**Background**

A young company is bringing a four-arm surgical robot for keyhole surgery to hospitals: a wheeled unit that stands beside the operating table, and a seated console from which the surgeon leads it. Its first systems must reach surgeons soon, and details will change with what they report. It expects to build 20 systems a year.

**Goals**

- Carry three wristed 5 mm instruments and one 10 mm stereo endoscope, all exchangeable during an operation across a sterile barrier.
- Reach at least 160 mm beyond the tip of the port's tube, and withdraw from it completely.
- Bring the tips together 700 mm ahead of the patient-side unit's base, at any height from 750 to 1,050 mm above the floor.
- Carry 1 kg at each tip.
- Keep each entry point in the abdominal wall still within 2 mm while the instrument moves.
- Fit surgeons of different build: at least 60 mm of height adjustment at the seat and 100 mm at the armrest.

**Constraints**

- The base of each unit is at most 850 mm wide. Both units pass a door opening 2,000 mm high.
- Both units together weigh at most 1,000 kg.
- The seat bears 1,000 N, the armrest 150 N, and a pedal a 300 N push.
- Supply is 230 V from hospital sockets; rated power is 1,500 W.
- A stop button on either unit, or a mains failure, must leave every arm standing where it is. The patient-side unit then stays live for 15 minutes, so that staff can withdraw the instruments.
- IEC 60601-1 applies, with its 10° tilt test in the transport position, and IEC 80601-2-77.
- Surfaces are wiped with disinfectant between operations. Instruments are used once.

**Design reasoning**

**What the brief asks of the arms**

The joints are sized for an arm stretched out level with 1 kg at its tip, its instrument pointing down. I estimate 21 kg beyond the shoulder joint, centred 0.35 m out: 21 × 9.81 × 0.35 = 72 N m. Beyond the elbow it is 14 kg at 0.38 m, or 52 N m. These masses must be confirmed by weighing.

**Standing four arms beside a table**

1. *One cart for all four arms.* Four small carts would each need ballast and floor space at the table, and their positions would have to be measured before every operation. On one head, the arm roots are known. The inner pair stands at ±116 mm. The outer pair stands at ±288 mm on 170 mm swing links, which spread the arms.

2. *Ballast, not long feet.* Feet reaching forward would meet the table's pedestal. Six 25 mm steel plates at the back weigh 206 kg and resist tipping over the front castors with 206 × 9.81 × 0.76 m = 1.5 kN m. All four arms stretched forward, about 120 kg with their loads, tip with 120 × 9.81 × 0.86 m = 1.0 kN m.

3. *A lift of 400 mm.* The head rides on a steel ram, on two size 25 rails with four blocks. The blocks are 380 mm apart in height, so the stretched arms and the head load each with about 1.7 kN m / 0.38 m / 2 = 2.2 kN, against 26.5 kN. About 200 kg moves, or 2 kN; the 25 × 5 ball screw is driven for 4 kN. That takes 4,000 × 0.005 / 2π = 3.2 N m at the screw, before losses. The motor has a brake, because a ball screw runs back under load.

**Keeping the entry point still**

4. *A controlled pivot.* A parallelogram would hold the pivot mechanically, but its bars would swing beside a slide that is already 454 mm long, on four neighbouring arms. I use serial arms and let the controller hold the point. The cost is that accuracy depends on calibration and software.

5. *One joint cartridge in three sizes.* Each has a hollow strain wave reducer, frameless motor, spring-applied brake, two encoder rings and servo board. It is built and run in on the bench, then pushed into its link. There are 26.
   - Size 25 at the roots and shoulder gives 1 N m × 160 × 0.75 = 120 N m against 72. Size 20 is rated at 64 and would fail.
   - Size 20 at the elbow gives 64 N m against 52. Size 17 gives 45 and would fail.
   - Size 17 serves twist, knuckle and yaw, where the knuckle needs about 26 N m.

6. *Cast links.* Twenty systems need 80 of most links a year. Sand-cast A356 gives closed, hollow shapes with rooms for cartridges and cables. Most walls are 5 or 6 mm, with 1.5° draft and 2.5 mm of stock on machined faces.

7. *Pitch by a cylinder.* A 2 kN ball-screw cylinder in the bent link pushes a 28 mm crank. At the end of travel its lever shrinks to 12.7 mm, which still gives 25 N m. The slide, drive unit and camera need about 18.

**Getting in and fully out of the port**

8. *330 mm of insertion.* The instrument's tip goes 200 mm past the cannula; the cannula is 126 mm long, and 4 mm clears it.

9. *A doubled stroke.* A direct spindle would need 330 mm of travel, a 24 mm nut, an 80 mm motor and two 10 mm mounts: 454 mm inside a 427 mm slide. Instead, the spindle moves a middle section by 165 mm, and two steel cords, each over a pulley, double it. The carriage gets half the force, 90 N, against about 35 N for its own weight and the tip load.

10. *Four motions through a 5 mm shaft.* Three coaxial tubes and a rod carry shaft roll, wrist bend, tip roll and jaw. Two pinions and two forks in the drive unit engage wheels and collars as the instrument drops in. Ten newtons at the jaw's end, 27.5 mm from the wrist pin, need 0.275 N m. The actuator gives 300 N × 1.25 mm = 0.375 before friction. The wrist's link, crank pin, tip head and jaws are 420 steel at 46 HRC.

11. *The sterile barrier.* A printed lock with a rim for the drape snaps into the drive unit; the instrument snaps into the lock. The cannula holder opens at one side, so it can go over a cannula already in the patient.

**Seating the surgeon**

12. *Two lifting columns.* The seat rises 70 mm. The carrier with armrest, viewer and hand controls moves 210 mm. The controller keeps 150 mm between seat and armrest, so a column of 120 mm would leave the armrest about 90 mm with the seat at its lowest, and only 20 with it at its highest. The 90 mm more are all upward. The cabinet's hood stands 90 mm higher for them, and the column's head stops 5 mm below its edge. Each hand control has six axes and a grip, all bought servos.

**Power that leaves the arms standing**

13. *Stops and cables.* Either stop button opens the 48 V contactor and the brakes' 24 V loop, so every arm joint's brake closes. One 5 mm cable an arm carries both rails and the bus through the joints' 14 mm bores. At the pitch joint it goes on as a 3.5 mm cable, with a bow in the fork for slack. A 48 V, 12 Ah battery backs the cart.

**Making 20 a year**

- Chassis, ballast, sheet brackets and most plates: laser-cut steel or aluminium, bent or tapped as needed.
- Mast and ram: welded steel; rail and block lanes are cut after welding, because welding distorts them.
- Large covers: thermoformed 3 mm ABS with 3° draft, on simple moulds.
- Small housings, chin, lock and instrument housing: printed, so they can change between batches.
- Rotor shafts, cans, collars and wrist pieces: turned; gears are hobbed.
- Bought: reducers, motors, brakes, rails, screws, lifting columns, seat, screen, viewer optics, endoscope and castors.

**Assembly and service**

1. Fit skirt, castors and ballast to the chassis.
2. Bolt down the mast; add rails, screw, lift motor and ram, then electrics and column covers.
3. Fit the head plate, ribs and hangers.
4. Push cartridges into links, join the links from root to tip, and thread the cable.
5. Add pitch cylinder, telescope and drive unit; hang each arm.
6. Build the console from its floor beam upward.

For service, with the head raised, the base shell slides 260 mm up the column, which frees the battery and supplies. Arm caps snap out to reach most of the output screws.

**Check against the brief**

- Instruments and endoscope: met in number, three 5 mm and one 10 mm; exchange across the sterile barrier is to be tested.
- Depth and withdrawal: met, 200 mm for instruments, 178 mm for the endoscope; both come clear.
- Field: met in height, from about 715 to 1,070 mm. As drawn, the tips stand about 720 to 815 mm ahead of the base; that all four can meet at 700 mm isn't shown, and has to be worked out from the joints' ranges and the room between the arms.
- 1 kg at the tip: to be tested. With the slide tipped forward and the drive unit at its top, the elbow may need slightly more than its rated 64 N m, so the controller must keep out of that posture. This limit isn't in the model yet; if the posture is needed at work, the elbow must get a stronger cartridge. The stretched arm also tilts its root bearings with about 190 N m, and the outer arms' first joints with 240. This is to be tested against the bearings' permissible moment; if it is too much, software must limit the reach.
- Entry point within 2 mm: to be tested.
- Adjustment: met, 70 mm at the seat and about 90 + 90 − 70 = 110 mm at the armrest, even with the seat at its highest. At the top, the two sections of the carrier's column overlap by only 140 mm, so how steadily the viewer then stands is to be tested. At the carrier's lowest, the viewer's housing dips between the hood's arms with about 6 mm at each side. The columns run only while a button is held, but whether a finger can be trapped there is to be tested.
- Width: met, 750 and 660 mm at the bases. The console's side screen reaches 520 mm from the centre line and must be swung in for doors.
- Door height: met, about 1,710 mm with the column down. The parked posture of the arms is to be tested.
- Mass: met on the estimate of 900 kg; to be weighed.
- Seat: met for a centred load, its column is rated at 2,500 N; a load at the seat's edge is to be tested.
- Armrest: met for strength with 150 N on one side, 22 MPa in its bracket and about 27 MPa of shear in the 10 mm carrier plate. That plate twists under the load, so the sag is to be tested.
- Pedal: met, about 48 MPa in the 4 mm tray if only 200 mm of its width helps.
- 1,500 W: to be tested. The cart's supply alone is rated at that, and the console's adds 600 W. At 90% efficiency the cart's is therefore limited to 1,500 × 0.9 − 600 = 750 W, or 15.6 A, with the battery covering short peaks; whether that carries the cart's steady load has to be worked out.
- Stop: to be tested on the built system.
- 15 minutes: met for energy by calculation, 576 Wh / 1,500 W = 23 minutes. The console has no battery, so withdrawal is led from the cart; this is to be tested.
- 10° tilt: to be tested. With the castors turned inward the cart's wheels stand 222 mm from the centre line, so the centre of mass may lie up to 222 / tan 10° = 1,260 mm high. Chassis and ballast, 340 kg, lie below 280 mm. The console's wheels stand at 172 mm, which allows 975 mm. Both centres of mass have to be worked out first.
- Both standards, and wiping with disinfectant: to be tested.

design.py (build123d, millimetres) builds the pieces and their assembly, and ends with product, the parts list, where each made piece names the folder of its shop programs. Its other words: bodies: what moves as one, the first standing still; joins: how the copies of a body hold; joints: a tree, each at 0 in the pose drawn; stops: copies that meet at the end of a range; loops: pins that close a linkage; couples: gears, screws, belts and cables; cables: drawn only; order: each copy with the way it comes from, and how far; show: about six seconds of the product at work; carries: the load of its use; yearly: how many are made in a year; spec: the ratings, loads, sizes and flows of such a product; drives: what moves each axis; tools: tool points with their payload. Part 1 of 6:

FILE: design.py
"""Four-arm surgical robot: a cart with a lifting column, and the surgeon's console."""
import math
from collections import defaultdict
from functools import cache

from build123d import *


# Shop standards
DRAFT = math.tan(math.radians(1.5))  # sand castings
CAST_WALL, STOCK = 5, 2.5  # wall of a casting, and its stock on machined faces
PITCH = {2: 0.4, 2.5: 0.45, 3: 0.5, 4: 0.7, 5: 0.8, 6: 1, 8: 1.25, 10: 1.5, 12: 1.75, 16: 2}  # ISO 261 coarse
CLEAR = {2: 2.4, 2.5: 2.9, 3: 3.4, 4: 4.5, 5: 5.5, 6: 6.6, 8: 9, 10: 11, 12: 13.5, 16: 17.5}  # ISO 273 medium
HEAD = {2: 3.8, 2.5: 4.5, 3: 5.5, 4: 7, 5: 8.5, 6: 10, 8: 13, 10: 16, 12: 18, 16: 24}  # ISO 4762
KEY = {2: 1.5, 2.5: 2, 3: 2.5, 4: 3, 5: 4, 6: 5, 8: 6, 10: 8, 12: 10, 16: 14}
COVER_WALL, LEAN = 3, 3  # thermoformed covers: wall, and the draft of their upright faces
LEAN_SLOPE = math.tan(math.radians(LEAN))
TRIM = 0.1  # the gap at a cover's trimmed rim
PRESS, SLIP, GLUE = 0.03, 0.03, 0.04  # on the diameter: interference and play in reamed holes, and the gap for retaining compound
PANEL_PLAY, NUT_T = 0.25, 3  # round a panel fitting; its ring nut
FITTINGS = {"Unit plug": (8, 0.5), "Unit button": (10, 0.75), "Release button": (12, 0.75), "Lamp": (20, 1), "Stop button": (22, 1.5), "Mains inlet": (24, 1.5), "Link socket": (24, 1.5)}  # thread and pitch
WHITE, ARM_GREY, MID_GREY, DARK = "#ededeb paint", "#cbcbc9 paint", "#a9a9a8 paint", "#4c4c4e paint"
BLUE, ORANGE, BLACK = "#2a5582 plastic", "#d9601c plastic", "#1d1d1f plastic"

# Joint cartridges on hollow strain wave units 25, 20 and 17; z runs out of the output face
GEAR_FLANGE = {25: 115, 20: 95, 17: 84}
GEAR_FLANGE_T = {25: 9, 20: 8, 17: 7}
GEAR_CIRCLE, GEAR_SCREWS = {25: 102, 20: 84, 17: 74}, {25: 12, 20: 6, 17: 6}  # M4
GEAR_BODY = {25: 90, 20: 74, 17: 64}  # h7, in an H7 seat
GEAR_SEAT = {25: -21, 20: -19, 17: -20}
GEAR_END = {25: -48.5, 20: -44.5, 17: -48.5}
GEAR_BORE = {25: 29, 20: 21, 17: 19}
GEAR_INPUT = {25: 42, 20: 34, 17: 32}
GEAR_OUTPUT = {25: 76, 20: 62, 17: 54}
OUTPUT_CIRCLE = {25: 57, 20: 46, 17: 40}  # six screws and a dowel
OUTPUT_SCREW = {25: 5, 20: 4, 17: 4}
GEAR_RATIO = {25: 160, 20: 160, 17: 120}
GEAR_TORQUE, GEAR_EFFICIENCY = {25: (140, 229), 20: (64, 120), 17: (51, 70)}, 0.75  # N m, mean and repeated peak
GEAR_GRAMS = {25: (1500, 435, 135), 20: (990, 285, 95), 17: (705, 200, 95)}
INPUT_LENGTH, DOWEL, DOWEL_ANGLE = 7, 4, 30
MOTOR = {25: (70, 14, 51, 40), 20: (60, 14, 43, 33), 17: (50, 14, 35, 26)}  # outside, stack, air gap, rotor's bore
MOTOR_TORQUE, BRAKE_TORQUE = {25: 1, 20: 0.6, 17: 0.5}, {25: 1.5, 20: 1, 17: 0.7}
CAN_CIRCLE = {25: 80, 20: 67, 17: 56.6}  # three long M3 and the brake's lead
CAN_FRONT, STACK_END, CAN_FLOOR, CAN_BACK, CAN_RIM = -60.5, -79.5, -85, -89, -95.5
WINDING = 4  # end turns
ROTOR_BEARING, BEARING_SHOULDER = (25, 32, 4), 27.5  # 6705; the shoulder touches its inner ring only
TUBE_OD, TUBE_ID, TUBE_END, PILOT = 17, 14, -93.3, 5  # the encoder rings are bonded to a gauge, 0.4 from their heads
BOARD_D, BOARD_HOLE, BOARD_CIRCLE, BOARD_T = 61, 16, 53, 1.6
RIM_GAP, FLANGE_T, JOINT_ROOM = 1.5, 8, -107  # between two links; an output flange; depth of the room for a cartridge
CAP_T, CAP_PLAY, CAP_HOOK, CAP_GROOVE = 2.5, 0.2, 0.5, (6, 8.5)
CAPS = {"Shoulder cap": (82, 72, 0), "Rear cap": (92, 72, 3), "Elbow cap": (92, 58, 1), "Wrist cap": (72, 58, 0)}  # diameter, opening and crown
BUS_D = 5  # hybrid cable: 48 V, 24 V and the stop loop, each with its return, and the CAN pair

# Arm links, each in the frame of its first joint
SWING_LENGTH, SWING_DROP, SWING_BODY, SWING_ENDS = 170, 80, (-68, -8), (74, 61)
BEAM_LENGTH, BEAM_DROP, BEAM_PARTING, BEAM_BARREL, BEAM_FLOOR = 480, 108, -92, 129, -138
SHOULDER_FACE, SHOULDER_OUTSIDE, SHOULDER_BOSS = -42, 67, 124  # y of the output face; half the width over cheek and rear boss
SHOULDER_SIDE = [(-58, -78, 34), (63, -78, 6), (63, 63, 30), (-64, 63, 60)]
ELBOW_DROP, ELBOW_FACE, ELBOW_OUTSIDE, ELBOW_BARREL, ELBOW_DISC = 118, 40, 66, 104, 94
TWIST_AHEAD, TWIST_DROP, TWIST_FLANGE = 14, 166, (76, 10)
KNUCKLE_DROP, KNUCKLE_FACE, KNUCKLE_OUTSIDE, KNUCKLE_D = 57, -36, -58, 94
YAW_AHEAD, YAW_DROP = 195, 20
KNOB_PAD = ((84, 33), (142, 61))  # the ramp that the guiding knob stands on
PIVOT, TRUNNION, FORK = (150, 0, 10), (26, 0, 14), 25.5  # in the bent link: pitch axis, cylinder's pin, half the fork's gap
PIVOT_BEARING = (10, 22, 6)  # 6900
# Rows (x, y0, y1, z0, z1, bevel); z counts from the casting's parting
BEAM_ROWS = [(30, -52, 52, -20, 74, 13), (110, -54, 54, -20, 74, 13), (330, -52, 52, -18, 73, 13), (400, -52, 52, -18, 72, 13)]
BEAM_CHIN = [(20, -50, 50, -45, 20, 10), (96, -44, 44, -42, 16, 10)]
BEAM_CHEEK = [(270, -50, -30, -8, 58, 4), (380, -64, -38, -14, 70, 6), (402, -64, -43.5, -16, 71, 6), (436, -64, -43.5, -20, 71, 6), (522, -64, -43.5, -40, 32, 6), (543, -63, -44, -20, 8, 5)]
UPPER_ROWS = [(54, -29, 60, -43, 43, 16), (84, -34, 62, -47, 47, 19), (TWIST_DROP + 1.5, -34, 62, -48, 48, 24)]
UPPER_STRIP = [(0, 41.5, 64, -34, 34, 5), (56, 41.5, 65, -33, 33, 5), (72, 34, 65, -31, 31, 5), (TWIST_DROP - 4, 56, 64, -22, 22, 3)]
UPPER_BACK = [(59, -50, -10, -31, 31, 8), (TWIST_DROP - 26, -47, -10, -29, 29, 8), (TWIST_DROP - 4, -38, -24, -24, 24, 5)]
LOWER_ROWS = [(50, -43, 43, -42, 20, 13), (KNOB_PAD[0][0], -47, 47, -60, KNOB_PAD[0][1], 16), (KNOB_PAD[1][0], -48, 48, -67, KNOB_PAD[1][1], 20), (YAW_AHEAD + 1.5, -48, 48, -68, 28, 23)]
LOWER_CHEEK = [(0, -56, -37.5, -40, 38, 5), (56, -56, -37.5, -44, 22, 5), (150, -46, -30, -44, 14, 5)]
BENT_ROWS = [(-STOCK, -47, 47, -47, 47, 22), (45, -46, 46, -44, 47, 17), (105, -44, 44, -30, 43, 10), (159, -42, 42, -12, 31, 5), (169, -41, 41, -3, 21, 2.5)]

# Pitch linkage and telescope, in the slide's frame: origin on the pitch axis, z up the slide, x toward the instrument
CRANK, CRANK_LEAN, PITCH_RANGE = 28, 12, (-55, 65)
LUG = Vector(-CRANK * math.sin(math.radians(CRANK_LEAN)), 0, CRANK * math.cos(math.radians(CRANK_LEAN)))
SLIDE_BACK, SLIDE_FRONT, SLIDE_HALF, SLIDE_Z, SLIDE_CAPS = 25, 72, 36, (-37, 390), (12, 15)
CHANNEL_FLOOR, CHANNEL_HALF, SLIDE_WALL = 61, 22, 5
RAIL_Y, RAIL_Z, RAIL_HOLES = -7, (10, 385), tuple(22.5 + 25 * k for k in range(15))  # miniature rail 12 with one long block
RAIL_SCREWS = RAIL_HOLES[:5:2] + RAIL_HOLES[8::2]
SPINDLE, SPINDLE_LEAD, CARRIER, BUSH = (43, 14), 1, 24, 24  # the long bush is the upper stop, and leaves room for the cable
MIDDLE_X, MIDDLE_Y, MIDDLE_HALF, MIDDLE_FLOOR, MIDDLE_TRAVEL = (74, 90), (-24, 32), 115, 83, (120, 285)  # the tip comes clear of the cannula
TOP_RAIL, TOP_RAIL_HOLES, TOP_RAIL_SCREWS = 110, tuple(range(-100, 101, 20)), (-100, -60, 20, 60, 100)  # miniature rail 9
BLOCK_THREAD = {12: 3.5, 9: 3}  # depth of the blocks' M3, as sold; the screws stop 0.5 short
CORD_Y, PULLEY_Z, PULLEY_D, CORD_ANCHOR = 25.5, 104, 15, 202
CARRIAGE_X, BLOCK_BELOW, DRIVE_START = (93, 99), 68, 108  # the drive unit's centre at the lowest insertion
SHAFT_AHEAD, HOLDER_Z, NOSE_FRONT = 150, -24, 96
# Drive unit, lock and instrument: origin on the shaft, at the swivel axis
UNIT_X, UNIT_Y, UNIT_Z, UNIT_SPLIT, UNIT_WALL = (-48.5, 42), (-26, 56), (-88, 92), 15, 2
DECK, CHASSIS_BACK = (12, 15), (-46, -43)
SWIVEL_D, SWIVEL_X, SWIVEL_MOTOR = 44, (-49.5, -24), (-34, -13, 10)
MODULE, WHEEL_TEETH, PINION_TEETH, GEAR_WIDTH = 1, 20, 30, 6
WHEEL_HUB, PINION_HUB, SHAFT_FLAT = (8, 2), (10, 5), 1.5  # diameter and length; the flat on a motor's shaft
THRUST_WALL, THRUST_RING, END_PLAY, DATUM_Z, DATUM_D = 6, 2, 0.2, -10, 8  # what sets the instrument's place along its shaft
ROTARY_AT, LINEAR_AT, MOTOR_BLOCK = (-7, 24), (19, 24), 18
WHEEL_Z, COLLAR_Z, STROKE = (-69, 3), (-24, 24), 3
LOCK_HALF, LOCK_TOP, LOCK_FLOOR, FLAP_X = 24, 42, (9.5, 11.5), 19.5
HOUSING_HALF, HOUSING_Z, HOUSING_Y = 17.5, (-85.5, 39.5), (-27, 7.5)
PLATE_FACE, DATUM_BOSS = LOCK_FLOOR[0] - 0.3, 6.5  # the bottom plate's outer face; half the width of its boss
SHAFT_D, SHAFT_END, SCOPE_D = 5, -392, 10
INNER_TUBES = ((4, 3.2), (3, 2), (1.5, 0))  # wrist bend, tip roll and jaw
WRIST_PIN, WRIST_END, JAW_PIN, JAW_LENGTH = -6, -16, -21.5, 12  # from the shaft's end
WRIST_CRANK, WRIST_TONGUE, WRIST_SLOT, JAW_LEVER = 1.25, 1.55, 0.8, 2  # the crank pin stands that far out and up; half widths
MEMBER_ENDS = (8, 10, 12)  # where the three inner members end, over the shaft's end
CANNULA_COLLAR, CANNULA_Z, SEAL, TAP_Y = 18, (8, -118), (16, 3), 19
HOLDER_D, HOLDER_MOUTH = 28, 15  # the mouth passes a cannula's tube and not its collar
JAM_NUT, SEAL_LIP, SEAL_SQUEEZE = 10, 1, 0.8  # the seal snaps into a groove under a lip

# Cart, outside
SKIRT_X, SKIRT_HALF, SKIRT_Z, SHELL_INSET = (-540, 575), 375, (30, 105), 15
SHOULDER_Z, SEAM_Z, COLLAR_TOP = (385, 250), 430, 505  # the base's shoulder at the back and at the front
SEAM_PLAN = [(-465, -285, 70), (200, -228, 25)]  # level all round
COLUMN_X, COLUMN_HALF, COLUMN_Z, COLUMN_KNEE = (-175, 150), 215, (440, 1505), 1350
SLEEVE_X, SLEEVE_HALF, SLEEVE_FOOT = (52, 174), 245, 935
HEAD_Z = 1855, 1885
HEAD_PLAN = [(SLEEVE_X[0], -SLEEVE_HALF, 20), (495, -SLEEVE_HALF, 100), (590, -372, 70), (712, -374, 75), (732, -230, 75), (610, -100, 120)]
OUTER_ROOT, INNER_ROOT, ROOT_DROP = (635, 288), (444, 116), 7  # first axes; the outer one's output face lies that far under the head
CHIN_X, CHIN_HALF, CHIN_FOOT, LAMP_Y, LAMP_Z = (370, 560), 180, 1775, (-66, -24, 24, 66), 1822
POD_X, POD_HALF, POD_Z = (-176, -435), 190, (775, 1050)
HANDLE_D, HANDLE_R, HANDLE_PATH = 25, 55, [(-115, 1000), (-370, 1000), (-465, 820), (-115, 820)]  # from the pod's rim
# Cart, inside
CHASSIS_X, CHASSIS_HALF, PLATE_T, BALLAST_X, BALLAST_COUNT = (-500, 535), 335, 25, (-490, -215), 6
CHASSIS_TOP = SKIRT_Z[1] + PLATE_T
MAST_X, MAST_HALF, MAST_WALL, MAST_TOP, WELD_PLATE = (-110, -10), 125, 8, 1460, 20
LIFT_RANGE, LIFT_X, LIFT_LEAD, SHELF_TOP, LIFT_CIRCLE = (-300, 100), 78, 5, 490, 70
GUIDE_Y, GUIDE_Z, GUIDE_HEIGHT, GUIDE_LENGTH = 100, (910, 1290), 36, 84  # profile rails 25, and their blocks
RAM_X, RAM_HALF, RAM_FOOT, RAM_PLATE = (38, 118), 60, 860, 15
RAIL_SEAT, LANE_INSIDE, LANE_END = MAST_X[1] - 0.5, 70, 540  # rails and blocks lie on lanes that are cut after welding
BLOCK_SEAT = RAIL_SEAT + GUIDE_HEIGHT
TRUNK_D, TRUNK_AT, CLAMP_REACH = 12, (82, 82), 22
HANDLE_T, BRACKET_T, SPACER_D = 8, 4, 16  # the handles' and the front cover's brackets
LIMITER = 10  # the steel sleeves that take an M8 screw's clamping force through plastic
CASTOR_WAY = (150, 40)  # the hole that the castors' leads come up through

# Console, in its own frame: x from the cabinet's back toward the seat
CONSOLE_AT, CONSOLE_TURN = (950, 1700), 14.6
FLOOR_X, FLOOR_HALF, FLOOR_TOP, FLOOR_T, FLOOR_RIM = (20, 1400), 283, 100, 8, 45
FRAME_T, PANEL_DEPTH = 4, 43
CABINET_SIDE = [(-5, 52, 10), (755, 52, 10), (755, 108, 12), (600, 245, 25), (558, 880, 14), (138, 841, 32)]
HOOD_LENGTH, HOOD_RISE, HOOD_NOTCH = 400, 72, (225, 122)
TRAY_T = 4
TRAY_PATH = [(885, FLOOR_TOP + TRAY_T / 2), (854, FLOOR_TOP + TRAY_T / 2), (520, 170), (475, 245), (475, 430)]
POST_SIDE, POST_T, PUSH_BAR = [(1188, 45), (1392, 45, 4), (1596, 786), (1553, 798), (1362, 108, 8), (1188, 108, 4)], 20, (50, 60)
SEAT_X, SEAT_LIFT, SEAT_FLANGE = 1108, (0, 70), (282, 322)  # the seat lifts but does not slide
CARRIER_X, CARRIER_HALF, CARRIER_Z, CARRIER_LIFT, BUS_OUTLET = (428, 438), 222, (545, 760), (-80, 130), 665
STRUT_Y, STRUT_SIDE = (95, 110), [(438, 690), (478, 700, 20), (586, 950, 40), (596, 1128, 8), (546, 1128, 8), (549, 951, 30), (470, 765, 15), (438, 760)]
POD_SIDE, VIEWER_POD_HALF = [(363, 1060, 70), (450, 935, 70), (545, 937, 6), (541, 1050, 12), (608, 1075, 8), (616, 1142, 10), (374, 1162, 18)], 116
VIEWER_ARM, VIEWER_PIVOT, VIEWER_TILT, KNOB_X = (545, 770, 1045), (822, 0, 1035), 12, 738
VIEWER_REACH, KNOB_BOSS, KNOB_GROOVE = (-25, 40), 8, 3  # the knob's tip runs in a groove, whose ends are the stops
SCREEN_AT, SCREEN = (905, -360, 1032), (30, 320, 215)
REST_Y, REST_TOP = (262, 272), 693
REST_SIDE = [(582, 552, 5), (835, 552, 150), (978, REST_TOP), (938, REST_TOP), (822, 592, 110), (582, 592, 5)]
REST_ARM_T, REST_ARM_SIDE = 15, [(438, 552), (660, 552, 5), (660, 592, 5), (560, 592, 80), (470, 640, 20), (438, 640)]
REST_PLAN = [(885, -110, 300), (935, -318, 18), (1032, -318, 30), (962, -100, 260)]
HAND_ROOT, HAND_BAR, HAND_LINK, HAND_FOLD = (492, 150, 651), 240, 95, 150  # serial hand controls of bought servos
HAND_SERVOS = {36: (28, 3, 6), 22: (16, 2, 4)}  # diameter: length, screw, and the screws' distance from the axis

ADD, CUT, KEEP = Mode.ADD, Mode.SUBTRACT, Mode.INTERSECT
X, Y, Z = Vector(1, 0, 0), Vector(0, 1, 0), Vector(0, 0, 1)
HERE, ORIGIN = Location(), [(0, 0, 0)]
STANDING = (Align.CENTER, Align.CENTER, Align.MIN)
FRONT = Plane.YZ  # a front view: y and z, its normal along x
SIDE = Plane.XZ  # a side view: x and z as drawn, its normal along -y


def aim(point, way):
    """A frame at point whose z runs along way."""
    way = Vector(way).normalized()
    across = Z if abs(way.X) > 0.9 else X
    return Plane(Vector(point), across - way * across.dot(way), way).location


def spot(frame, *point):
    return (frame * Pos(*point)).position


def heading(frame, way):
    return spot(frame, *way) - frame.position


def polar(radius, degrees, z=0):
    return Vector(radius * math.cos(math.radians(degrees)), radius * math.sin(math.radians(degrees)), z)


def bolt_circle(d, count, z=0, start=0):
    return [polar(d / 2, start + 360 * k / count, z) for k in range(count)]


def grid(xs, ys, zs):
    xs, ys, zs = (v if isinstance(v, (tuple, list)) else [v] for v in (xs, ys, zs))
    return [Vector(x, y, z) for x in xs for y in ys for z in zs]


def both(size, about=0):
    return about - size, about + size


def shifted(points, step):
    return [Vector(p) + step for p in points]


def placed(at, points):
    return [spot(at, *p) for p in points]


def block(xs, ys, zs, mode=ADD, r=0, along=Axis.Z, at=HERE):
    """A box between those limits; r rounds its edges along that axis."""
    low = [min(span) for span in (xs, ys, zs)]
    box = Solid.make_box(*(max(span) - min(span) for span in (xs, ys, zs)), Plane(origin=low))
    add(at * (box.fillet(r, box.edges().filter_by(along)) if r else box), mode=mode)


def rods(d, points, way, length, mode=ADD, at=HERE):
    with Locations(*(at * aim(p, way) for p in points)):
        Cylinder(d / 2, length, align=STANDING, mode=mode)


def holes(d, points, way, depth, at=HERE):
    rods(d, points, way, depth, CUT, at)


def tapped(m, points, way, depth, at=HERE):
    """Blind threads, with the tap drill's run-out below them."""
    holes(m, points, way, depth, at)
    holes(round(m - PITCH[m], 1), points, way, depth + 2.5 * PITCH[m], at)


def counterbored(m, points, way, depth, sunk, at=HERE):
    holes(CLEAR[m], points, way, depth, at)
    holes(math.ceil(HEAD[m] + 0.5), points, way, sunk, at)


def countersunk(m, points, way, depth, at=HERE):
    holes(CLEAR[m], points, way, depth, at)
    for p in points:
        turned([(0, 0), (2.24 * m, 0), (0, 1.12 * m)], CUT, at * aim(p, way))


def outline(corners, plane=Plane.XY):
    """A face through corners (u, v) or (u, v, radius)."""
    ring = [(plane.from_local_coords(c[:2]), c[2] if len(c) > 2 else 0) for c in corners]
    net, edges = control_points(ring), []
    for k, (a, corner, b, weight) in enumerate(net):
        if ring[k][1]:
            edges.append(Edge.make_three_point_arc(a, (a + b + corner * 2 * weight) / (2 + 2 * weight), b))
        if (b - net[(k + 1) % len(net)][0]).length > 1e-5:
            edges.append(Edge.make_line(b, net[(k + 1) % len(net)][0]))
    return Face(Wire(edges))


def plate(corners, low, high, plane=Plane.XY, mode=ADD):
    """That outline, extruded from low to high along the plane's normal."""
    extrude(outline(corners, plane.offset(low)), high - low, dir=plane.z_dir, mode=mode)


def turned(profile, mode=ADD, at=HERE):
    """A profile of (diameter, z) or (diameter, z, radius), revolved about z."""
    revolve(at * outline([(p[0] / 2, *p[1:]) for p in profile], SIDE), Axis(at.position, heading(at, Z)), mode=mode)


def tube(outer, inner, z0, z1, mode=ADD, at=HERE):
    turned([(inner, z0), (outer, z0), (outer, z1), (inner, z1)], mode, at)


def rectangle(us, vs, r=0):
    return [(us[0], vs[0], r), (us[1], vs[0], r), (us[1], vs[1], r), (us[0], vs[1], r)]


def control_points(ring):
    """For each corner (point, radius) of a ring: where its arc starts, the corner, where it ends, and the arc's weight."""
    count, net = len(ring), []
    sides = [[ring[(k + step) % count][0] - p for step in (-1, 1)] for k, (p, _) in enumerate(ring)]
    halves = [math.radians(a.get_angle(b)) / 2 for a, b in sides]
    runs = [r / math.tan(half) for (_, r), half in zip(ring, halves)]
    for k, ((p, r), (a, b)) in enumerate(zip(ring, sides)):
        run = r and runs[k] * min(1, 0.98 * a.length / (runs[k] + runs[k - 1]), 0.98 * b.length / (runs[k] + runs[(k + 1) % count]))
        net.append((p + a.normalized() * run, p, p + b.normalized() * run, math.sin(halves[k])))
    return net


def moved_in(rows, wall):
    """The control points of a cover's inner face."""
    out, rise = [], sum((b - a for a, b in zip(rows[0], rows[-1])), Vector())
    for i, row in enumerate(rows):
        winding, new = math.copysign(1, ring_axis(row).dot(rise)), []
        for k, p in enumerate(row):
            edges, moves = (p - row[k - 1], row[(k + 1) % len(row)] - p), []
            runs = [(rows[j + 1][k] - rows[j][k]).normalized() for j in (i - 1, i) if 0 <= j < len(rows) - 1]
            for run in runs:
                a, b = (run.cross(edge).normalized() * winding for edge in edges)
                moves.append((a + b) * (wall / (1 + a.dot(b))))
            move, crease = (moves[0] + moves[-1]) / 2, runs[0].cross(runs[-1])
            if crease.length > 0.02:
                move += sum((u * (moves[1] - moves[0]).cross(v).dot(crease) for u, v in (runs, runs[::-1])), Vector()) / (2 * crease.dot(crease))
            new.append(p + move)
        out.append(new)
    return out


def ring_axis(points):
    return sum((p.cross(q) for p, q in zip(points, points[1:] + points[:1])), Vector()).normalized()


def run_out(row, before, rim, past):
    """A row of points, run on from the row before to a plane that lies past the rim."""
    axis = ring_axis(rim)
    axis *= math.copysign(1, axis.dot(row[0] - before[0]))
    return [p + (p - q) * ((past - (p - rim[0]).dot(axis)) / (p - q).dot(axis)) for p, q in zip(row, before)]


def skin(rings, blend=0, wall=0, closed=True, past=4):
    """A loft through rings of rounded corners (point, radius). blend: how far each inner ring's crease is rounded, one size or one a ring. With wall: the room inside."""
    nets, count = [control_points(ring) for ring in rings], len(rings[0])
    weights = [w for corner in nets[len(nets) // 2] for w in (1, corner[3], 1)]
    nets = [[p for corner in net for p in corner[:3]] for net in nets]
    strips = [s for k in range(count) for s in ([3 * k, 3 * k + 1, 3 * k + 2], [3 * k + 2, (3 * k + 3) % (3 * count)]) if len(s) == 2 or rings[0][k][1]]

    def toward(i, j, size):
        share = min(size * len(nets[i]) / sum((p - q).length for p, q in zip(nets[i], nets[j])), 0.48)
        return [p + (q - p) * share for p, q in zip(nets[i], nets[j])]

    rows, bands = [nets[0]], []
    for i, size in enumerate([*(blend if isinstance(blend, (tuple, list)) else [blend] * (len(nets) - 2)), 0], 1):
        bands.append(slice(len(rows) - 1, len(rows) + 1))
        if size:
            bands.append(slice(len(rows), len(rows) + 3))
        rows += [toward(i, i - 1, size), nets[i], toward(i, i + 1, size)] if size else [nets[i]]
    if wall:
        rows = moved_in(rows, wall)
    bands, faces = [rows[span] for span in bands], []
    if wall:
        bands.insert(0, [run_out(rows[0], rows[1], nets[0], past), rows[0]])
        if not closed:
            bands.append([rows[-1], run_out(rows[-1], rows[-2], nets[-1], past)])
        elif abs((nets[-1][0] - nets[-2][0]).dot(ring_axis(nets[-1]))) > 0.01:
            bands[-1][-1] = run_out(rows[-1], rows[-2], nets[-1], -wall)
    for band in bands:
        for strip in strips:
            p = [[net[c] for c in strip] for net in band]
            if len(band) == len(strip) == 2 and abs((p[0][1] - p[0][0]).cross(p[1][0] - p[0][0]).normalized().dot(p[1][1] - p[0][0])) < 1e-7:
                faces.append(Face(Wire.make_polygon([*p[0], *p[1][::-1]])))
            else:
                faces.append(Face.make_bezier_surface(p, [[weights[c] for c in strip]] * len(band)))
    ridges = [i for i, s in enumerate(strips) if len(s) == 2 and not rings[0][s[0] // 3][1]]
    for net in (bands[0][0], bands[-1][-1]):
        rim = [Edge.make_line(net[s[0]], net[s[1]]) if len(s) == 2 else Edge.make_bezier(*(net[c] for c in s), weights=[weights[c] for c in s]) for s in strips]
        if len(ridges) == 2:  # a drafted end: two flats that meet at the parting
            ridge = Edge.make_line(*(net[strips[i][0]] for i in ridges))
            faces += [Face(Wire([*half, ridge])) for half in (rim[ridges[0]:ridges[1]], rim[ridges[1]:] + rim[:ridges[0]])]
        else:
            faces.append(Face(Wire(rim)))
    return Solid(Shell(faces))


def inset(corners, size, least=1.5):
    """An anticlockwise outline of (u, v, radius), moved in by size: one size, or one a corner."""
    points, out = [Vector(c[0], c[1]) for c in corners], []
    for k, (p, size) in enumerate(zip(points, size if isinstance(size, list) else [size] * len(points))):
        a, b = Z.cross(p - points[k - 1]).normalized(), Z.cross(points[(k + 1) % len(points)] - p).normalized()
        q = p + (a + b) * (size / (1 + a.dot(b)))
        out.append((q.X, q.Y, max(corners[k][2] - math.copysign(1, a.cross(b).Z) * size, least)))
    return out


def ring_of(corners, height, plane=Plane.XY):
    """An outline as a ring at that height over the plane; height may be a function of u and v."""
    return [(plane.from_local_coords((u, v, height(u, v) if callable(height) else height)), r) for u, v, r in corners]


def billet(corners, low, high, bevel, plane=Plane.XY, parting=0, blend=3, wall=0):
    """An outline given depth, with draft to both sides of the parting and bevelled edges (low, high). With wall: the room inside."""
    low, high = low + wall, high - wall
    b0, b1 = (max(b - 0.6 * wall, 1.5) for b in (bevel if isinstance(bevel, tuple) else (bevel, bevel)))
    levels = [(low, b0), (low + b0, 0), (parting, 0), (high - b1, 0), (high, b1)]
    return skin([ring_of(inset(corners, wall + b + abs(h - parting) * DRAFT), h, plane) for h, b in levels], (blend, 0, blend))


def limb(rows, blend=0, wall=0, plane=Plane.XY, r=8):
    """A link along x through rows (x, y0, y1, z0, z1, bevel), drafted from the parting z = 0. With wall: the room inside."""
    rings = []
    for k, (x, y0, y1, z0, z1, bevel) in enumerate(rows):
        end = (k == 0) - (k == len(rows) - 1)
        y0, y1, z0, z1, c = y0 + wall, y1 - wall, z0 + wall, z1 - wall, bevel - 0.6 * wall
        up, down, small = (z1 - c) * DRAFT, (-z0 - c) * DRAFT, min(max(r - wall, 2), c)
        corners = [(y1, 0), (y1 - up, z1 - c), (y1 - up - c, z1), (y0 + up + c, z1), (y0 + up, z1 - c), (y0, 0), (y0 + down, z0 + c), (y0 + down + c, z0), (y1 - down - c, z0), (y1 - down, z0 + c)]
        rings.append([(plane.from_local_coords((x + end * (wall + abs(z) * DRAFT), y, z)), small if z else 0) for y, z in corners])
    return skin(rings, blend)


def cover(rings, blend, closed=True, wall=COVER_WALL):
    """A shell of even wall, open at its first ring."""
    add(skin(rings, blend))
    add(skin(rings, blend, wall, closed), mode=CUT)


def leaning(corners, rim, height, plane=Plane.XY):
    """The ring at the top of walls that lean in from a rim; height may be a function of u and v."""
    heights = [height(u, v) if callable(height) else height for u, v, _ in corners]
    return [(plane.from_local_coords((u, v, h)), r) for (u, v, r), h in zip(inset(corners, [abs(h - rim) * LEAN_SLOPE for h in heights]), heights)]


def mirrored(half):
    """A whole outline from its corners at -v."""
    return [*half, *((u, -v, r) for u, v, r in half[::-1])]


def fold(path, t, r, span, plane):
    """Sheet of thickness t along a middle line, bent with the inside radius r, over a span of the plane's normal."""
    points, left, right = [Vector(p) for p in path], [], []
    for k, p in enumerate(points):
        ways = [Z.cross(points[j + 1] - points[j]).normalized() for j in (k - 1, k) if 0 <= j < len(points) - 1]
        a, b = ways[0], ways[-1]
        step, turn = (a + b) * (t / 2 / (1 + a.dot(b))), math.copysign(t / 2, a.cross(b).Z)
        left.append((*tuple(p + step)[:2], (r + t / 2 - turn) * (len(ways) - 1)))
        right.append((*tuple(p - step)[:2], (r + t / 2 + turn) * (len(ways) - 1)))
    plate(right + left[::-1], *span, plane)


def spur(teeth, module, z0, z1, backlash=0.1):
    """Involute teeth of 20 degrees, one of them on +x."""
    pitch, angle = module * teeth / 2, math.radians(20)
    base, tip, root = pitch * math.cos(angle), pitch + module, pitch - 1.25 * module
    involute = lambda r: math.tan(a := math.acos(min(base / r, 1))) - a
    half = lambda r: math.degrees((math.pi * module / 2 - backlash) / (2 * pitch) + involute(pitch) - involute(r))
    edges = []
    for turn in (360 * k / teeth for k in range(teeth)):
        flank = lambda side: [polar(r, turn + side * half(r), z0) for r in (root, pitch, tip)]
        a, b = flank(-1), flank(1)
        edges += [Edge.make_three_point_arc(*a), Edge.make_line(a[2], b[2]), Edge.make_three_point_arc(*b[::-1]), Edge.make_line(b[0], polar(root, turn + 360 / teeth - half(root), z0))]
    extrude(Face(Wire(edges)), z1 - z0, dir=Z)


# ---- Standard parts
@cache
def make_cap_screw(m, length):
    """ISO 4762."""
    with BuildPart() as screw:
        turned([(0, -length), (0.8 * m, -length), (m, 0.1 * m - length), (m, 0), (HEAD[m], 0), (HEAD[m], 0.9 * m), (HEAD[m] - 0.2 * m, m), (0, m)])
        with BuildSketch(Plane.XY.offset(m)):
            RegularPolygon(KEY[m] / 2, 6, major_radius=False)
        extrude(amount=-0.55 * m, mode=CUT)
    return screw.part


@cache
def make_button_screw(m, length):
    """ISO 7380."""
    with BuildPart() as screw:
        turned([(0, -length), (0.8 * m, -length), (m, 0.1 * m - length), (m, 0), (1.9 * m, 0), (1.9 * m, 0.1 * m), (1.5 * m, 0.35 * m), (0.8 * m, 0.55 * m), (0, 0.55 * m)])
        with BuildSketch(Plane.XY.offset(0.55 * m)):
            RegularPolygon(0.31 * m, 6, major_radius=False)
        extrude(amount=-0.35 * m, mode=CUT)
    return screw.part


@cache
def make_countersunk_screw(m, length):
    """ISO 10642."""
    with BuildPart() as screw:
        turned([(0, -length), (0.8 * m, -length), (m, 0.1 * m - length), (m, -0.62 * m), (2.24 * m, 0), (0, 0)])
        with BuildSketch():
            RegularPolygon(0.31 * m, 6, major_radius=False)
        extrude(amount=-0.4 * m, mode=CUT)
    return screw.part


@cache
def make_set_screw(m, length):
    """ISO 4026."""
    with BuildPart() as screw:
        turned([(0, -length), (0.76 * m, -length), (m, 0.12 * m - length), (m, 0), (0, 0)])
        with BuildSketch():
            RegularPolygon(0.25 * m, 6, major_radius=False)
        extrude(amount=-0.52 * m, mode=CUT)
    return screw.part


@cache
def make_tapping_screw(length, d=2.9):
    with BuildPart() as screw:
        turned([(0, -length), (0.6, -length), (d, 2.3 - length), (d, 0), (5.5, 0), (5.5, 1.4), (3.6, 2.4), (0, 2.4)])
    return screw.part


@cache
def make_pin(d, length):
    """ISO 2338."""
    with BuildPart() as pin:
        Cylinder(d / 2, length, align=STANDING)
        chamfer(pin.edges().filter_by(GeomType.CIRCLE), 0.1 * d)
    return pin.part


@cache
def make_ring(outer, inner, height):
    """A bearing's race, a magnet ring, a bush or a ring nut."""
    with BuildPart() as ring:
        tube(outer, inner, 0, height)
    return ring.part


# ---- Joint cartridges
def can_screws(size, z):
    return bolt_circle(CAN_CIRCLE[size], 3, z, 90)


def board_screws(z):
    return bolt_circle(BOARD_CIRCLE, 3, z, 30)


def flange_screws(size, z):
    return bolt_circle(GEAR_CIRCLE[size], GEAR_SCREWS[size], z)


def output_screws(size, z):
    return bolt_circle(OUTPUT_CIRCLE[size], 6, z)


def dowel(size):
    return [polar(OUTPUT_CIRCLE[size] / 2, DOWEL_ANGLE)]


def lead_places(size, z):
    """Where the motor's and the brake's leads pass the can."""
    return polar(min((MOTOR[size][0] + MOTOR[size][2]) / 4, 28), 180, z), polar(CAN_CIRCLE[size] / 2, 0, z)


def hub_d(size):
    return GEAR_INPUT[size] + 5


@cache
def make_reducer_housing(size):
    body, seat, end = GEAR_BODY[size], GEAR_SEAT[size], GEAR_END[size]
    top, room, bore = seat + GEAR_FLANGE_T[size], GEAR_OUTPUT[size] + 0.9, GEAR_BORE[size] + 6
    with BuildPart() as case:
        turned([(bore, end), (body - 1.6, end), (body, end + 0.8), (body, seat), (GEAR_FLANGE[size], seat), (GEAR_FLANGE[size], top), (body, top), (body, -1), (room, -1), (room, seat + 2), (bore, seat + 2)])
        holes(CLEAR[4], flange_screws(size, top), -Z, GEAR_FLANGE_T[size])
        holes(3, can_screws(size, end), Z, 10)
    return case.part


@cache
def make_reducer_output(size):
    d, low, bore = GEAR_OUTPUT[size], GEAR_SEAT[size] + 2.2, GEAR_BORE[size] + 6
    with BuildPart() as disc:
        turned([(bore, low), (d + 0.7, low), (d + 0.7, -1), (d, -1), (d, 0), (TUBE_OD, 0), (TUBE_OD, -4), (bore, -4)])
        holes(OUTPUT_SCREW[size], output_screws(size, 0), -Z, 10)
        rods(DOWEL, dowel(size), Z, 4)
    return disc.part


@cache
def make_reducer_input(size):
    bore, end = GEAR_BORE[size], GEAR_END[size]
    with BuildPart() as shaft:
        turned([(bore, -4.3), (bore + 5.8, -4.3), (bore + 5.8, end - 0.2), (GEAR_INPUT[size], end - 0.2), (GEAR_INPUT[size], end - INPUT_LENGTH), (bore, end - INPUT_LENGTH)])
    return shaft.part


@cache
def make_brake(size):
    """Magnet body, armature and counter plate; the disc runs in the slot between them."""
    end, bore, slot = GEAR_END[size], hub_d(size) + 1, CAN_CIRCLE[size] - 6
    with BuildPart() as brake:
        turned([(bore, end), (GEAR_BODY[size] - 1, end), (GEAR_BODY[size] - 1, CAN_FRONT), (bore, CAN_FRONT), (bore, end - 5.1), (slot, end - 5.1), (slot, end - 1.9), (bore, end - 1.9)])
        holes(CLEAR[3], can_screws(size, end), -Z, end - CAN_FRONT)
    return brake.part


@cache
def make_brake_disc(size):
    with BuildPart() as disc:
        tube(CAN_CIRCLE[size] - 7, hub_d(size) + GLUE, GEAR_END[size] - 5, GEAR_END[size] - 2)
    return disc.part


@cache
def make_stator(size):
    d, stack, gap, _ = MOTOR[size]
    front, coil, inner = STACK_END + stack, d - 3.2, gap + 2.6
    with BuildPart() as stator:
        turned([(gap, STACK_END), (inner, STACK_END), (inner, STACK_END - WINDING), (coil, STACK_END - WINDING), (coil, STACK_END), (d, STACK_END),
                (d, front), (coil, front), (coil, front + WINDING), (inner, front + WINDING), (inner, front), (gap, front)])
    return stator.part


@cache
def make_rotor(size):
    _, stack, gap, bore = MOTOR[size]
    with BuildPart() as rotor:
        tube(gap - 1.2, bore, STACK_END - 2, STACK_END + stack + 2)
    return rotor.part


@cache
def make_rotor_shaft(size):
    """Its hub is bonded on the reducer's input and carries the brake disc."""
    _, stack, _, bore = MOTOR[size]
    mouth, floor, shoulder = GEAR_END[size] - 1, GEAR_END[size] - INPUT_LENGTH, STACK_END + stack + 2
    hub, seat, journal, end, way = hub_d(size), GEAR_INPUT[size] + GLUE, ROTOR_BEARING[0] - GLUE, CAN_BACK - 2.5, TUBE_OD + 2
    with BuildPart() as shaft:
        turned([(way, end), (journal - 0.6, end), (journal, end + 0.3), (journal, CAN_FLOOR), (bore - GLUE, CAN_FLOOR), (bore - GLUE, shoulder), (hub, shoulder),
                (hub, mouth), (seat + 1, mouth), (seat, mouth - 0.5), (seat, floor), (way, floor)])
        tube(hub, BEARING_SHOULDER, CAN_FLOOR, CAN_FLOOR + 1, CUT)
    return shaft.part


@cache
def make_motor_can(size):
    od, seat, coil, race = GEAR_BODY[size] - 1, MOTOR[size][0] + GLUE, MOTOR[size][0] - 2, ROTOR_BEARING[1] + GLUE
    motor_lead, brake_lead = lead_places(size, CAN_RIM)
    with BuildPart() as can:
        turned([(seat + 1, CAN_FRONT), (od, CAN_FRONT), (od, CAN_RIM + 0.5), (od - 1, CAN_RIM), (BOARD_CIRCLE - 6, CAN_RIM), (BOARD_CIRCLE - 6, CAN_BACK), (race, CAN_BACK),
                (race, CAN_FLOOR), (coil, CAN_FLOOR), (coil, STACK_END), (seat, STACK_END), (seat, CAN_FRONT - 0.5)])
        holes(CLEAR[3], [*can_screws(size, CAN_RIM), brake_lead], Z, CAN_FRONT - CAN_RIM)
        holes(CLEAR[3], [motor_lead], Z, CAN_FLOOR - CAN_RIM)
        tapped(3, board_screws(CAN_RIM), Z, 6)
    return can.part


@cache
def make_cable_tube():
    """Turns with the output: it lines the bore, carries the absolute ring and centres the next link."""
    with BuildPart() as liner:
        turned([(TUBE_ID, TUBE_END), (TUBE_OD - GLUE, TUBE_END), (TUBE_OD - GLUE, PILOT - 0.5), (TUBE_OD - 1, PILOT), (TUBE_ID, PILOT)])
    return liner.part


@cache
def make_servo_board():
    with BuildPart() as board:
        tube(BOARD_D, BOARD_HOLE, 0, BOARD_T)
        holes(3.2, bolt_circle(BOARD_CIRCLE, 3, 0, -30), Z, BOARD_T)
        holes(11, bolt_circle(BOARD_D, 3, 0, -90), Z, BOARD_T)  # room for the can's screws
        for xs in ((-BOARD_D, -19), (26, BOARD_D)):  # slots for the motor's and the brake's leads
            block(xs, both(2), (0, BOARD_T), CUT, 1.9)
    return board.part


@cache
def make_cap(d, opening, crown):
    """A round cap with three hooks that snap into the groove of its opening, ramped both ways so that a blade lifts it out; crown: a raised middle."""
    top, spigot, barb, (near, far) = CAP_T + crown, opening - CAP_PLAY, opening + 1.6 * CAP_HOOK, CAP_GROOVE
    with BuildPart() as cap:
        turned([(0, top + 0.8), (0.7 * d - 1.6, top + 0.8), (0.7 * d, top), (d - 3 - 2 * crown, top), (d, 1), (d, 0), (spigot, 0), (spigot, 0.2 - near), (barb, -near - 0.3), (spigot - 0.6, 0.2 - far),
                (spigot - 2, 0.2 - far), (spigot - 2, 0), (0, 0)])
        for k in range(3):
            plate([(0, 0), tuple(polar(d, 120 * k + 10))[:2], tuple(polar(d, 120 * k + 110))[:2]], -far, 0, mode=CUT)
    return cap.part


def seat_cuts(size, face, top=STOCK):
    """(diameter, from, to) along the joint's axis, for the link that holds a cartridge."""
    return [(face, top, -RIM_GAP), (GEAR_FLANGE[size] + 2, -RIM_GAP, GEAR_SEAT[size]), (GEAR_BODY[size], GEAR_SEAT[size], GEAR_SEAT[size] - 24)]


def flange_cuts(face):
    """The same for the link on the output, seen from the joint."""
    return [(face, STOCK + 1, 0), (TUBE_OD, 0, -FLANGE_T - 1)]


def cap_cuts(face, opening, depth):
    """A cap's seat and the pocket below it."""
    return [(face, STOCK + 2, 0), (opening, 0, -depth), (opening + 4 * CAP_HOOK, -CAP_GROOVE[0], -CAP_GROOVE[1])]


def bore(frame, cuts):
    for d, top, floor in cuts:
        holes(d, [(0, 0, top)], -Z, top - floor, frame)


def seat_holes(frame, size):
    tapped(4, flange_screws(size, GEAR_SEAT[size]), -Z, 10, frame)


def flange_holes(frame, size):
    holes(CLEAR[OUTPUT_SCREW[size]], output_screws(size, 0), Z, FLANGE_T + 1, frame)
    holes(DOWEL + 0.1, dowel(size), Z, 5, frame)


def seat_core(frame, size, depth=JOINT_ROOM, wider=4):
    """The core that leaves a cartridge's room, with stock on its seats, and its print."""
    mouth, neck, seat = GEAR_FLANGE[size] + 2 - 2 * STOCK, GEAR_BODY[size] - 2 * STOCK, GEAR_SEAT[size]
    room = GEAR_BODY[size] + wider
    turned([(0, 25), (mouth - 3, 24), (mouth, 1), (mouth - 1, seat + STOCK + 0.5), (neck, seat + STOCK), (neck - 1, seat - 18), (room, seat - 23), (room - 1, depth + 1), (0, depth)], at=frame)


# ---- Arm links: each casting is its outside less its core, and is then bored at its joints
A1_FLANGE, A2_FLANGE = aim((0, 0, 0), -Z), aim((SWING_LENGTH, 0, -SWING_DROP), Z)
A3_FLANGE, A3_SEAT = aim((BEAM_LENGTH, SHOULDER_FACE, -BEAM_DROP), -Y), aim((0, SHOULDER_FACE, 0), -Y)
A4_SEAT, A4_FLANGE = aim((ELBOW_FACE, 0, -ELBOW_DROP), X), aim((ELBOW_FACE, 0, 0), X)
A5_SEAT = aim((TWIST_AHEAD, 0, -TWIST_DROP), -Z)
A6_SEAT, A6_FLANGE = aim((0, KNUCKLE_FACE, -KNUCKLE_DROP), -Y), aim((0, KNUCKLE_FACE, 0), -Y)
YAW_SEAT, YAW_FLANGE = aim((YAW_AHEAD, 0, -YAW_DROP), X), aim((0, 0, 0), X)
FLIP = Rot(180, 0, 0)
SWING_CAPS = aim((0, 0, SWING_BODY[0]), -Z), aim((SWING_LENGTH, 0, SWING_BODY[1]), Z)
BEAM_CAP, REAR_CAP = aim((BEAM_LENGTH, -SHOULDER_OUTSIDE, -BEAM_DROP), -Y), aim((0, SHOULDER_OUTSIDE, 0), Y)
ELBOW_CAP, WRIST_CAP = aim((ELBOW_OUTSIDE, 0, 0), X), aim((0, KNUCKLE_OUTSIDE, 0), -Y)
KNOB_AT = aim(((KNOB_PAD[0][0] + KNOB_PAD[1][0]) / 2, 0, (KNOB_PAD[0][1] + KNOB_PAD[1][1]) / 2), (KNOB_PAD[0][1] - KNOB_PAD[1][1], 0, KNOB_PAD[1][0] - KNOB_PAD[0][0]))
BEAM_BUTTON = (345, -20, BEAM_PARTING + BEAM_ROWS[-1][3])
MACHINED = {
    "swing link": [(A1_FLANGE * FLIP, flange_cuts(118)), (SWING_CAPS[1], cap_cuts(92, 72, SWING_DROP + SWING_BODY[1] - FLANGE_T)),
                   (A2_FLANGE * FLIP, flange_cuts(112)), (SWING_CAPS[0], cap_cuts(92, 72, -SWING_BODY[0] - FLANGE_T))],
    "beam": [(HERE, seat_cuts(25, 134)), (A3_FLANGE * FLIP, flange_cuts(112)), (BEAM_CAP, cap_cuts(112, 72, SHOULDER_OUTSIDE + SHOULDER_FACE - FLANGE_T))],
    "shoulder": [(A3_SEAT, seat_cuts(25, 130)), (A4_SEAT, seat_cuts(20, 106, 25)), (REAR_CAP, cap_cuts(102, 72, CAP_GROOVE[0] + 1)[:2])],
    "upper link": [(A5_SEAT, seat_cuts(17, 120)), (A4_FLANGE * FLIP, flange_cuts(78)), (ELBOW_CAP, cap_cuts(98, 58, ELBOW_OUTSIDE - ELBOW_FACE - FLANGE_T))],
    "knuckle": [(A6_SEAT, seat_cuts(17, 98, 14)), (HERE, [(100, STOCK + 2, -RIM_GAP + 1), (TWIST_FLANGE[0], 0, -TWIST_FLANGE[1]), (50, -TWIST_FLANGE[1], -21)])],
    "lower link": [(YAW_SEAT, seat_cuts(17, 124)), (A6_FLANGE * FLIP, flange_cuts(76)), (WRIST_CAP, cap_cuts(80, 58, KNUCKLE_FACE - KNUCKLE_OUTSIDE - FLANGE_T))],
    "bent link": [(YAW_FLANGE * FLIP, flange_cuts(122))],
}


def pad(frame, d, z0, z1, foot=0):
    """A round boss along the pull, with stock on its face z1."""
    face = z1 + math.copysign(STOCK - 0.5, z1 - z0)
    turned([(0, z0), (d + foot, z0), (d, face), (0, face)], at=frame)


def roof(frame, d, z0, z1, parting):
    """A round boss across the pull. The stock on its face z1 falls away to both sides of the parting plane."""
    way, centre = heading(frame, Z) * math.copysign(1, z1 - z0), spot(frame, 0, 0, z1)
    ridge = centre - parting.z_dir * parting.to_local_coords(centre).Z
    high = STOCK + 0.5
    with BuildPart() as boss:
        rods(d, [spot(frame, 0, 0, z0)], way, abs(z1 - z0) + high)
        if (off := (ridge - centre).length) > 1:  # its sides run on to the parting
            half = [(d / 2 - 0.1, 0), (d / 2 + 0.4, off), (0.3 * d, 0.38 * d)]
            plate([*half, *((-u, v) for u, v in half[::-1])], -abs(z1 - z0), high, Plane(centre, (ridge - centre).cross(way), way))
        plate([(-d, -d), (d, -d), (d, high - d * DRAFT), (0, high), (-d, high - d * DRAFT)], -d, d, Plane(ridge, parting.z_dir, parting.z_dir.cross(way)), KEEP)
    add(boss.part)


def machine(name, casting):
    outside, core = casting
    add(outside)
    add(core, mode=CUT)
    for frame, cuts in MACHINED[name]:
        bore(frame, cuts)


@cache
def swing_link_casting():
    (low, high), (root, end) = SWING_BODY, SWING_ENDS
    plan = [(-root - 3, -root - 3, root), (SWING_LENGTH + end + 2, -end + 2, end - 4), (SWING_LENGTH + end + 2, end - 2, end - 4), (-root - 3, root + 3, root)]
    plane, half = Plane.XY.offset((low + high) / 2), (high - low) / 2 - 1
    with BuildPart() as outside:
        add(billet(plan, -half, half, 4, plane, blend=1.5))
        pad(A1_FLANGE, 110, 12, 0, 2)
        pad(A2_FLANGE, 102, 16, 0, 3)
        for frame in SWING_CAPS:
            pad(frame, 86, -4, 0, 2)
    with BuildPart() as core:
        add(billet(plan, -half, half, 8, plane, wall=CAST_WALL + 4))
        for frame in SWING_CAPS:
            turned([(0, -14), (67, -14), (64, 28), (0, 28)], at=frame)
    return outside.part, core.part


@cache
def make_swing_link():
    with BuildPart() as link:
        machine("swing link", swing_link_casting())
        flange_holes(A1_FLANGE, 25)
        flange_holes(A2_FLANGE, 25)
    return link.part


@cache
def beam_casting():
    plane, d, slim = Plane.XY.offset(BEAM_PARTING), BEAM_BARREL, 2 * DRAFT * 0.7
    with BuildPart() as outside:
        turned([(0, BEAM_FLOOR), (d - 30, BEAM_FLOOR, 4), (d - 1.5, BEAM_FLOOR + 22, 12), (d, BEAM_PARTING), (d + slim * BEAM_PARTING, 1), (0, 1)])
        for rows, blend in ((BEAM_ROWS, 0), (BEAM_CHIN, 0), (BEAM_CHEEK, (8, 0, 15, 10))):
            add(limb(rows, blend, plane=plane))
        turned([(0, 0.5), (100, 0.5), (SHOULDER_BOSS, 4), (SHOULDER_BOSS, 18), (102, 24), (0, 24)], at=A3_FLANGE)
        roof(A3_FLANGE, 104, 6, 0, plane)
        roof(BEAM_CAP, 104, -5, 0, plane)
    with BuildPart() as core:
        add(limb([(40, *BEAM_ROWS[0][1:]), *BEAM_ROWS[1:]], wall=CAST_WALL, plane=plane))
        turned([(0, -47), (d, -47), (d + 4, 0), (0, 0)], CUT)
        seat_core(HERE, 25, BEAM_FLOOR + 24, 24)
        turned([(0, BEAM_FLOOR + 6), (d - 37, BEAM_FLOOR + 6), (d - 17, BEAM_FLOOR + 26), (0, BEAM_FLOOR + 26)])
        add(limb([(30, *BEAM_CHIN[0][1:]), BEAM_CHIN[1]], wall=CAST_WALL + 1, plane=plane))
        add(limb([(380, -28, 36, -10, 40, 6), (440, -28, 36, -10, 40, 6)], plane=plane))  # window in the nose
        add(limb([(340, -44, -30, -9, 11, 3), (385, -58, -42, -9, 11, 3), (393, -58.5, -42, -9, 11, 3), (394.5, -59, -50, -9, 11, 3), (455, -59, -50, -12, 8, 3)], plane=plane))  # cable way
    return outside.part, core.part


@cache
def make_beam():
    with BuildPart() as link:
        machine("beam", beam_casting())
        seat_holes(HERE, 25)
        flange_holes(A3_FLANGE, 25)
        holes(12 + PANEL_PLAY, shifted([BEAM_BUTTON], -2 * Z), Z, 10)
    return link.part


@cache
def shoulder_casting():
    near, far, d = -SHOULDER_FACE - 3, 3 - SHOULDER_OUTSIDE, ELBOW_BARREL
    with BuildPart() as outside:
        add(billet(SHOULDER_SIDE, far, near, (15, 3), SIDE, blend=1.4))
        pad(A3_SEAT, SHOULDER_BOSS - 1, SHOULDER_FACE, -RIM_GAP, 2.2)
        pad(REAR_CAP, 92, -8, 0, 6)
        turned([(0, -RIM_GAP), (d, -RIM_GAP), (d, JOINT_ROOM + 6, 4), (d - 18, JOINT_ROOM - 4, 4), (0, JOINT_ROOM - 8)], at=A4_SEAT)
        roof(A4_SEAT, d, -RIM_GAP - 2, -RIM_GAP, SIDE)
    with BuildPart() as core:
        add(billet(SHOULDER_SIDE, far - 2, -4, (17, 8), SIDE, parting=-18, wall=CAST_WALL))
        turned([(0, 26), (d + 12, 26), (d + 12, -7), (d + 2, -12), (d + 2, -50), (0, -50)], CUT, A4_SEAT)  # the wall round the elbow's seat and facing
        seat_core(A3_SEAT, 25, -70, 10)
        turned([(0, -12), (67, -12), (64, 26), (0, 26)], at=REAR_CAP)
        seat_core(A4_SEAT, 20, JOINT_ROOM + 8, 18)
        turned([(0, JOINT_ROOM - 1), (72, JOINT_ROOM), (88, JOINT_ROOM + 12), (0, JOINT_ROOM + 12)], at=A4_SEAT)
        block((-36, -8), (3, 25), (-88, -56), r=5, along=Axis.X)  # cable way
    return outside.part, core.part


@cache
def make_shoulder():
    with BuildPart() as link:
        machine("shoulder", shoulder_casting())
        seat_holes(A3_SEAT, 25)
        seat_holes(A4_SEAT, 20)
    return link.part

@cache
def upper_link_casting():
    plane, thick = Plane((0, 0, 0), -Z, -Y), ELBOW_OUTSIDE - ELBOW_FACE
    with BuildPart() as outside:
        for rows, blend in ((UPPER_ROWS, 12), (UPPER_STRIP, 0), (UPPER_BACK, 0)):
            add(limb(rows, blend, plane=plane))
        turned([(0, 0.5), (74, 0.5), (ELBOW_DISC, 2.5), (ELBOW_DISC, thick), (0, thick)], at=A4_FLANGE)
        roof(A4_FLANGE, 76, 6, 0, plane)
        roof(ELBOW_CAP, ELBOW_DISC, -2, 0, plane)
    with BuildPart() as core:
        seat_core(A5_SEAT, 17, JOINT_ROOM, 14)
        add(limb([(66, -43, -12, -23, 23, 5), (TWIST_DROP - 44, -41, -12, -22, 22, 5)], plane=plane))  # room for the cable to twist
        add(limb([(20, 49, 58, -11, 11, 3), (58, 49, 58, -11, 11, 3), (70, 38, 57, -11, 11, 3), (84, 36, 52, -11, 11, 3)], plane=plane))  # cable way
    return outside.part, core.part


@cache
def make_upper_link():
    with BuildPart() as link:
        machine("upper link", upper_link_casting())
        seat_holes(A5_SEAT, 17)
        flange_holes(A4_FLANGE, 20)
    return link.part


def twist_screws(d):
    return bolt_circle(d, 4, -TWIST_FLANGE[1] / 2 - 0.5, 45)


@cache
def make_twist_flange():
    """Sits on the twist joint's output; the knuckle slips over it and takes four radial screws."""
    d, t = TWIST_FLANGE
    with BuildPart() as flange:
        turned([(TUBE_OD, 0), (d - GLUE, 0), (d - GLUE, 0.5 - t), (d - 1, -t), (50, -t), (50, -FLANGE_T), (TUBE_OD + 4, -FLANGE_T), (TUBE_OD, 2 - FLANGE_T)])
        flange_holes(FLIP, 17)
        for p in twist_screws(d):
            tapped(4, [p], -Vector(p.X, p.Y), 9)
    return flange.part


@cache
def knuckle_casting():
    d = KNUCKLE_D
    with BuildPart() as outside:
        turned([(0, -RIM_GAP), (d, -RIM_GAP), (d, JOINT_ROOM + 16, 20), (d - 14, JOINT_ROOM - 4.5, 5), (0, JOINT_ROOM - 8)], at=A6_SEAT)
        turned([(0, -1), (d + 1, -1), (d + 1, -12, 6), (d - 22, -22, 6), (d - 24, -36), (0, -36)])
        roof(A6_SEAT, d, -RIM_GAP - 2, -RIM_GAP, FRONT)
        roof(HERE, d + 1, -3, 1 - RIM_GAP, FRONT)
    with BuildPart() as core:
        seat_core(A6_SEAT, 17, JOINT_ROOM + 14, 18)
        turned([(0, JOINT_ROOM - 1), (68, JOINT_ROOM), (78, JOINT_ROOM + 18), (0, JOINT_ROOM + 18)], at=A6_SEAT)
    return outside.part, core.part


@cache
def make_knuckle():
    with BuildPart() as link:
        machine("knuckle", knuckle_casting())
        seat_holes(A6_SEAT, 17)
        for p in twist_screws(KNUCKLE_D + 1):
            countersunk(4, [p], -Vector(p.X, p.Y), 11)
    return link.part
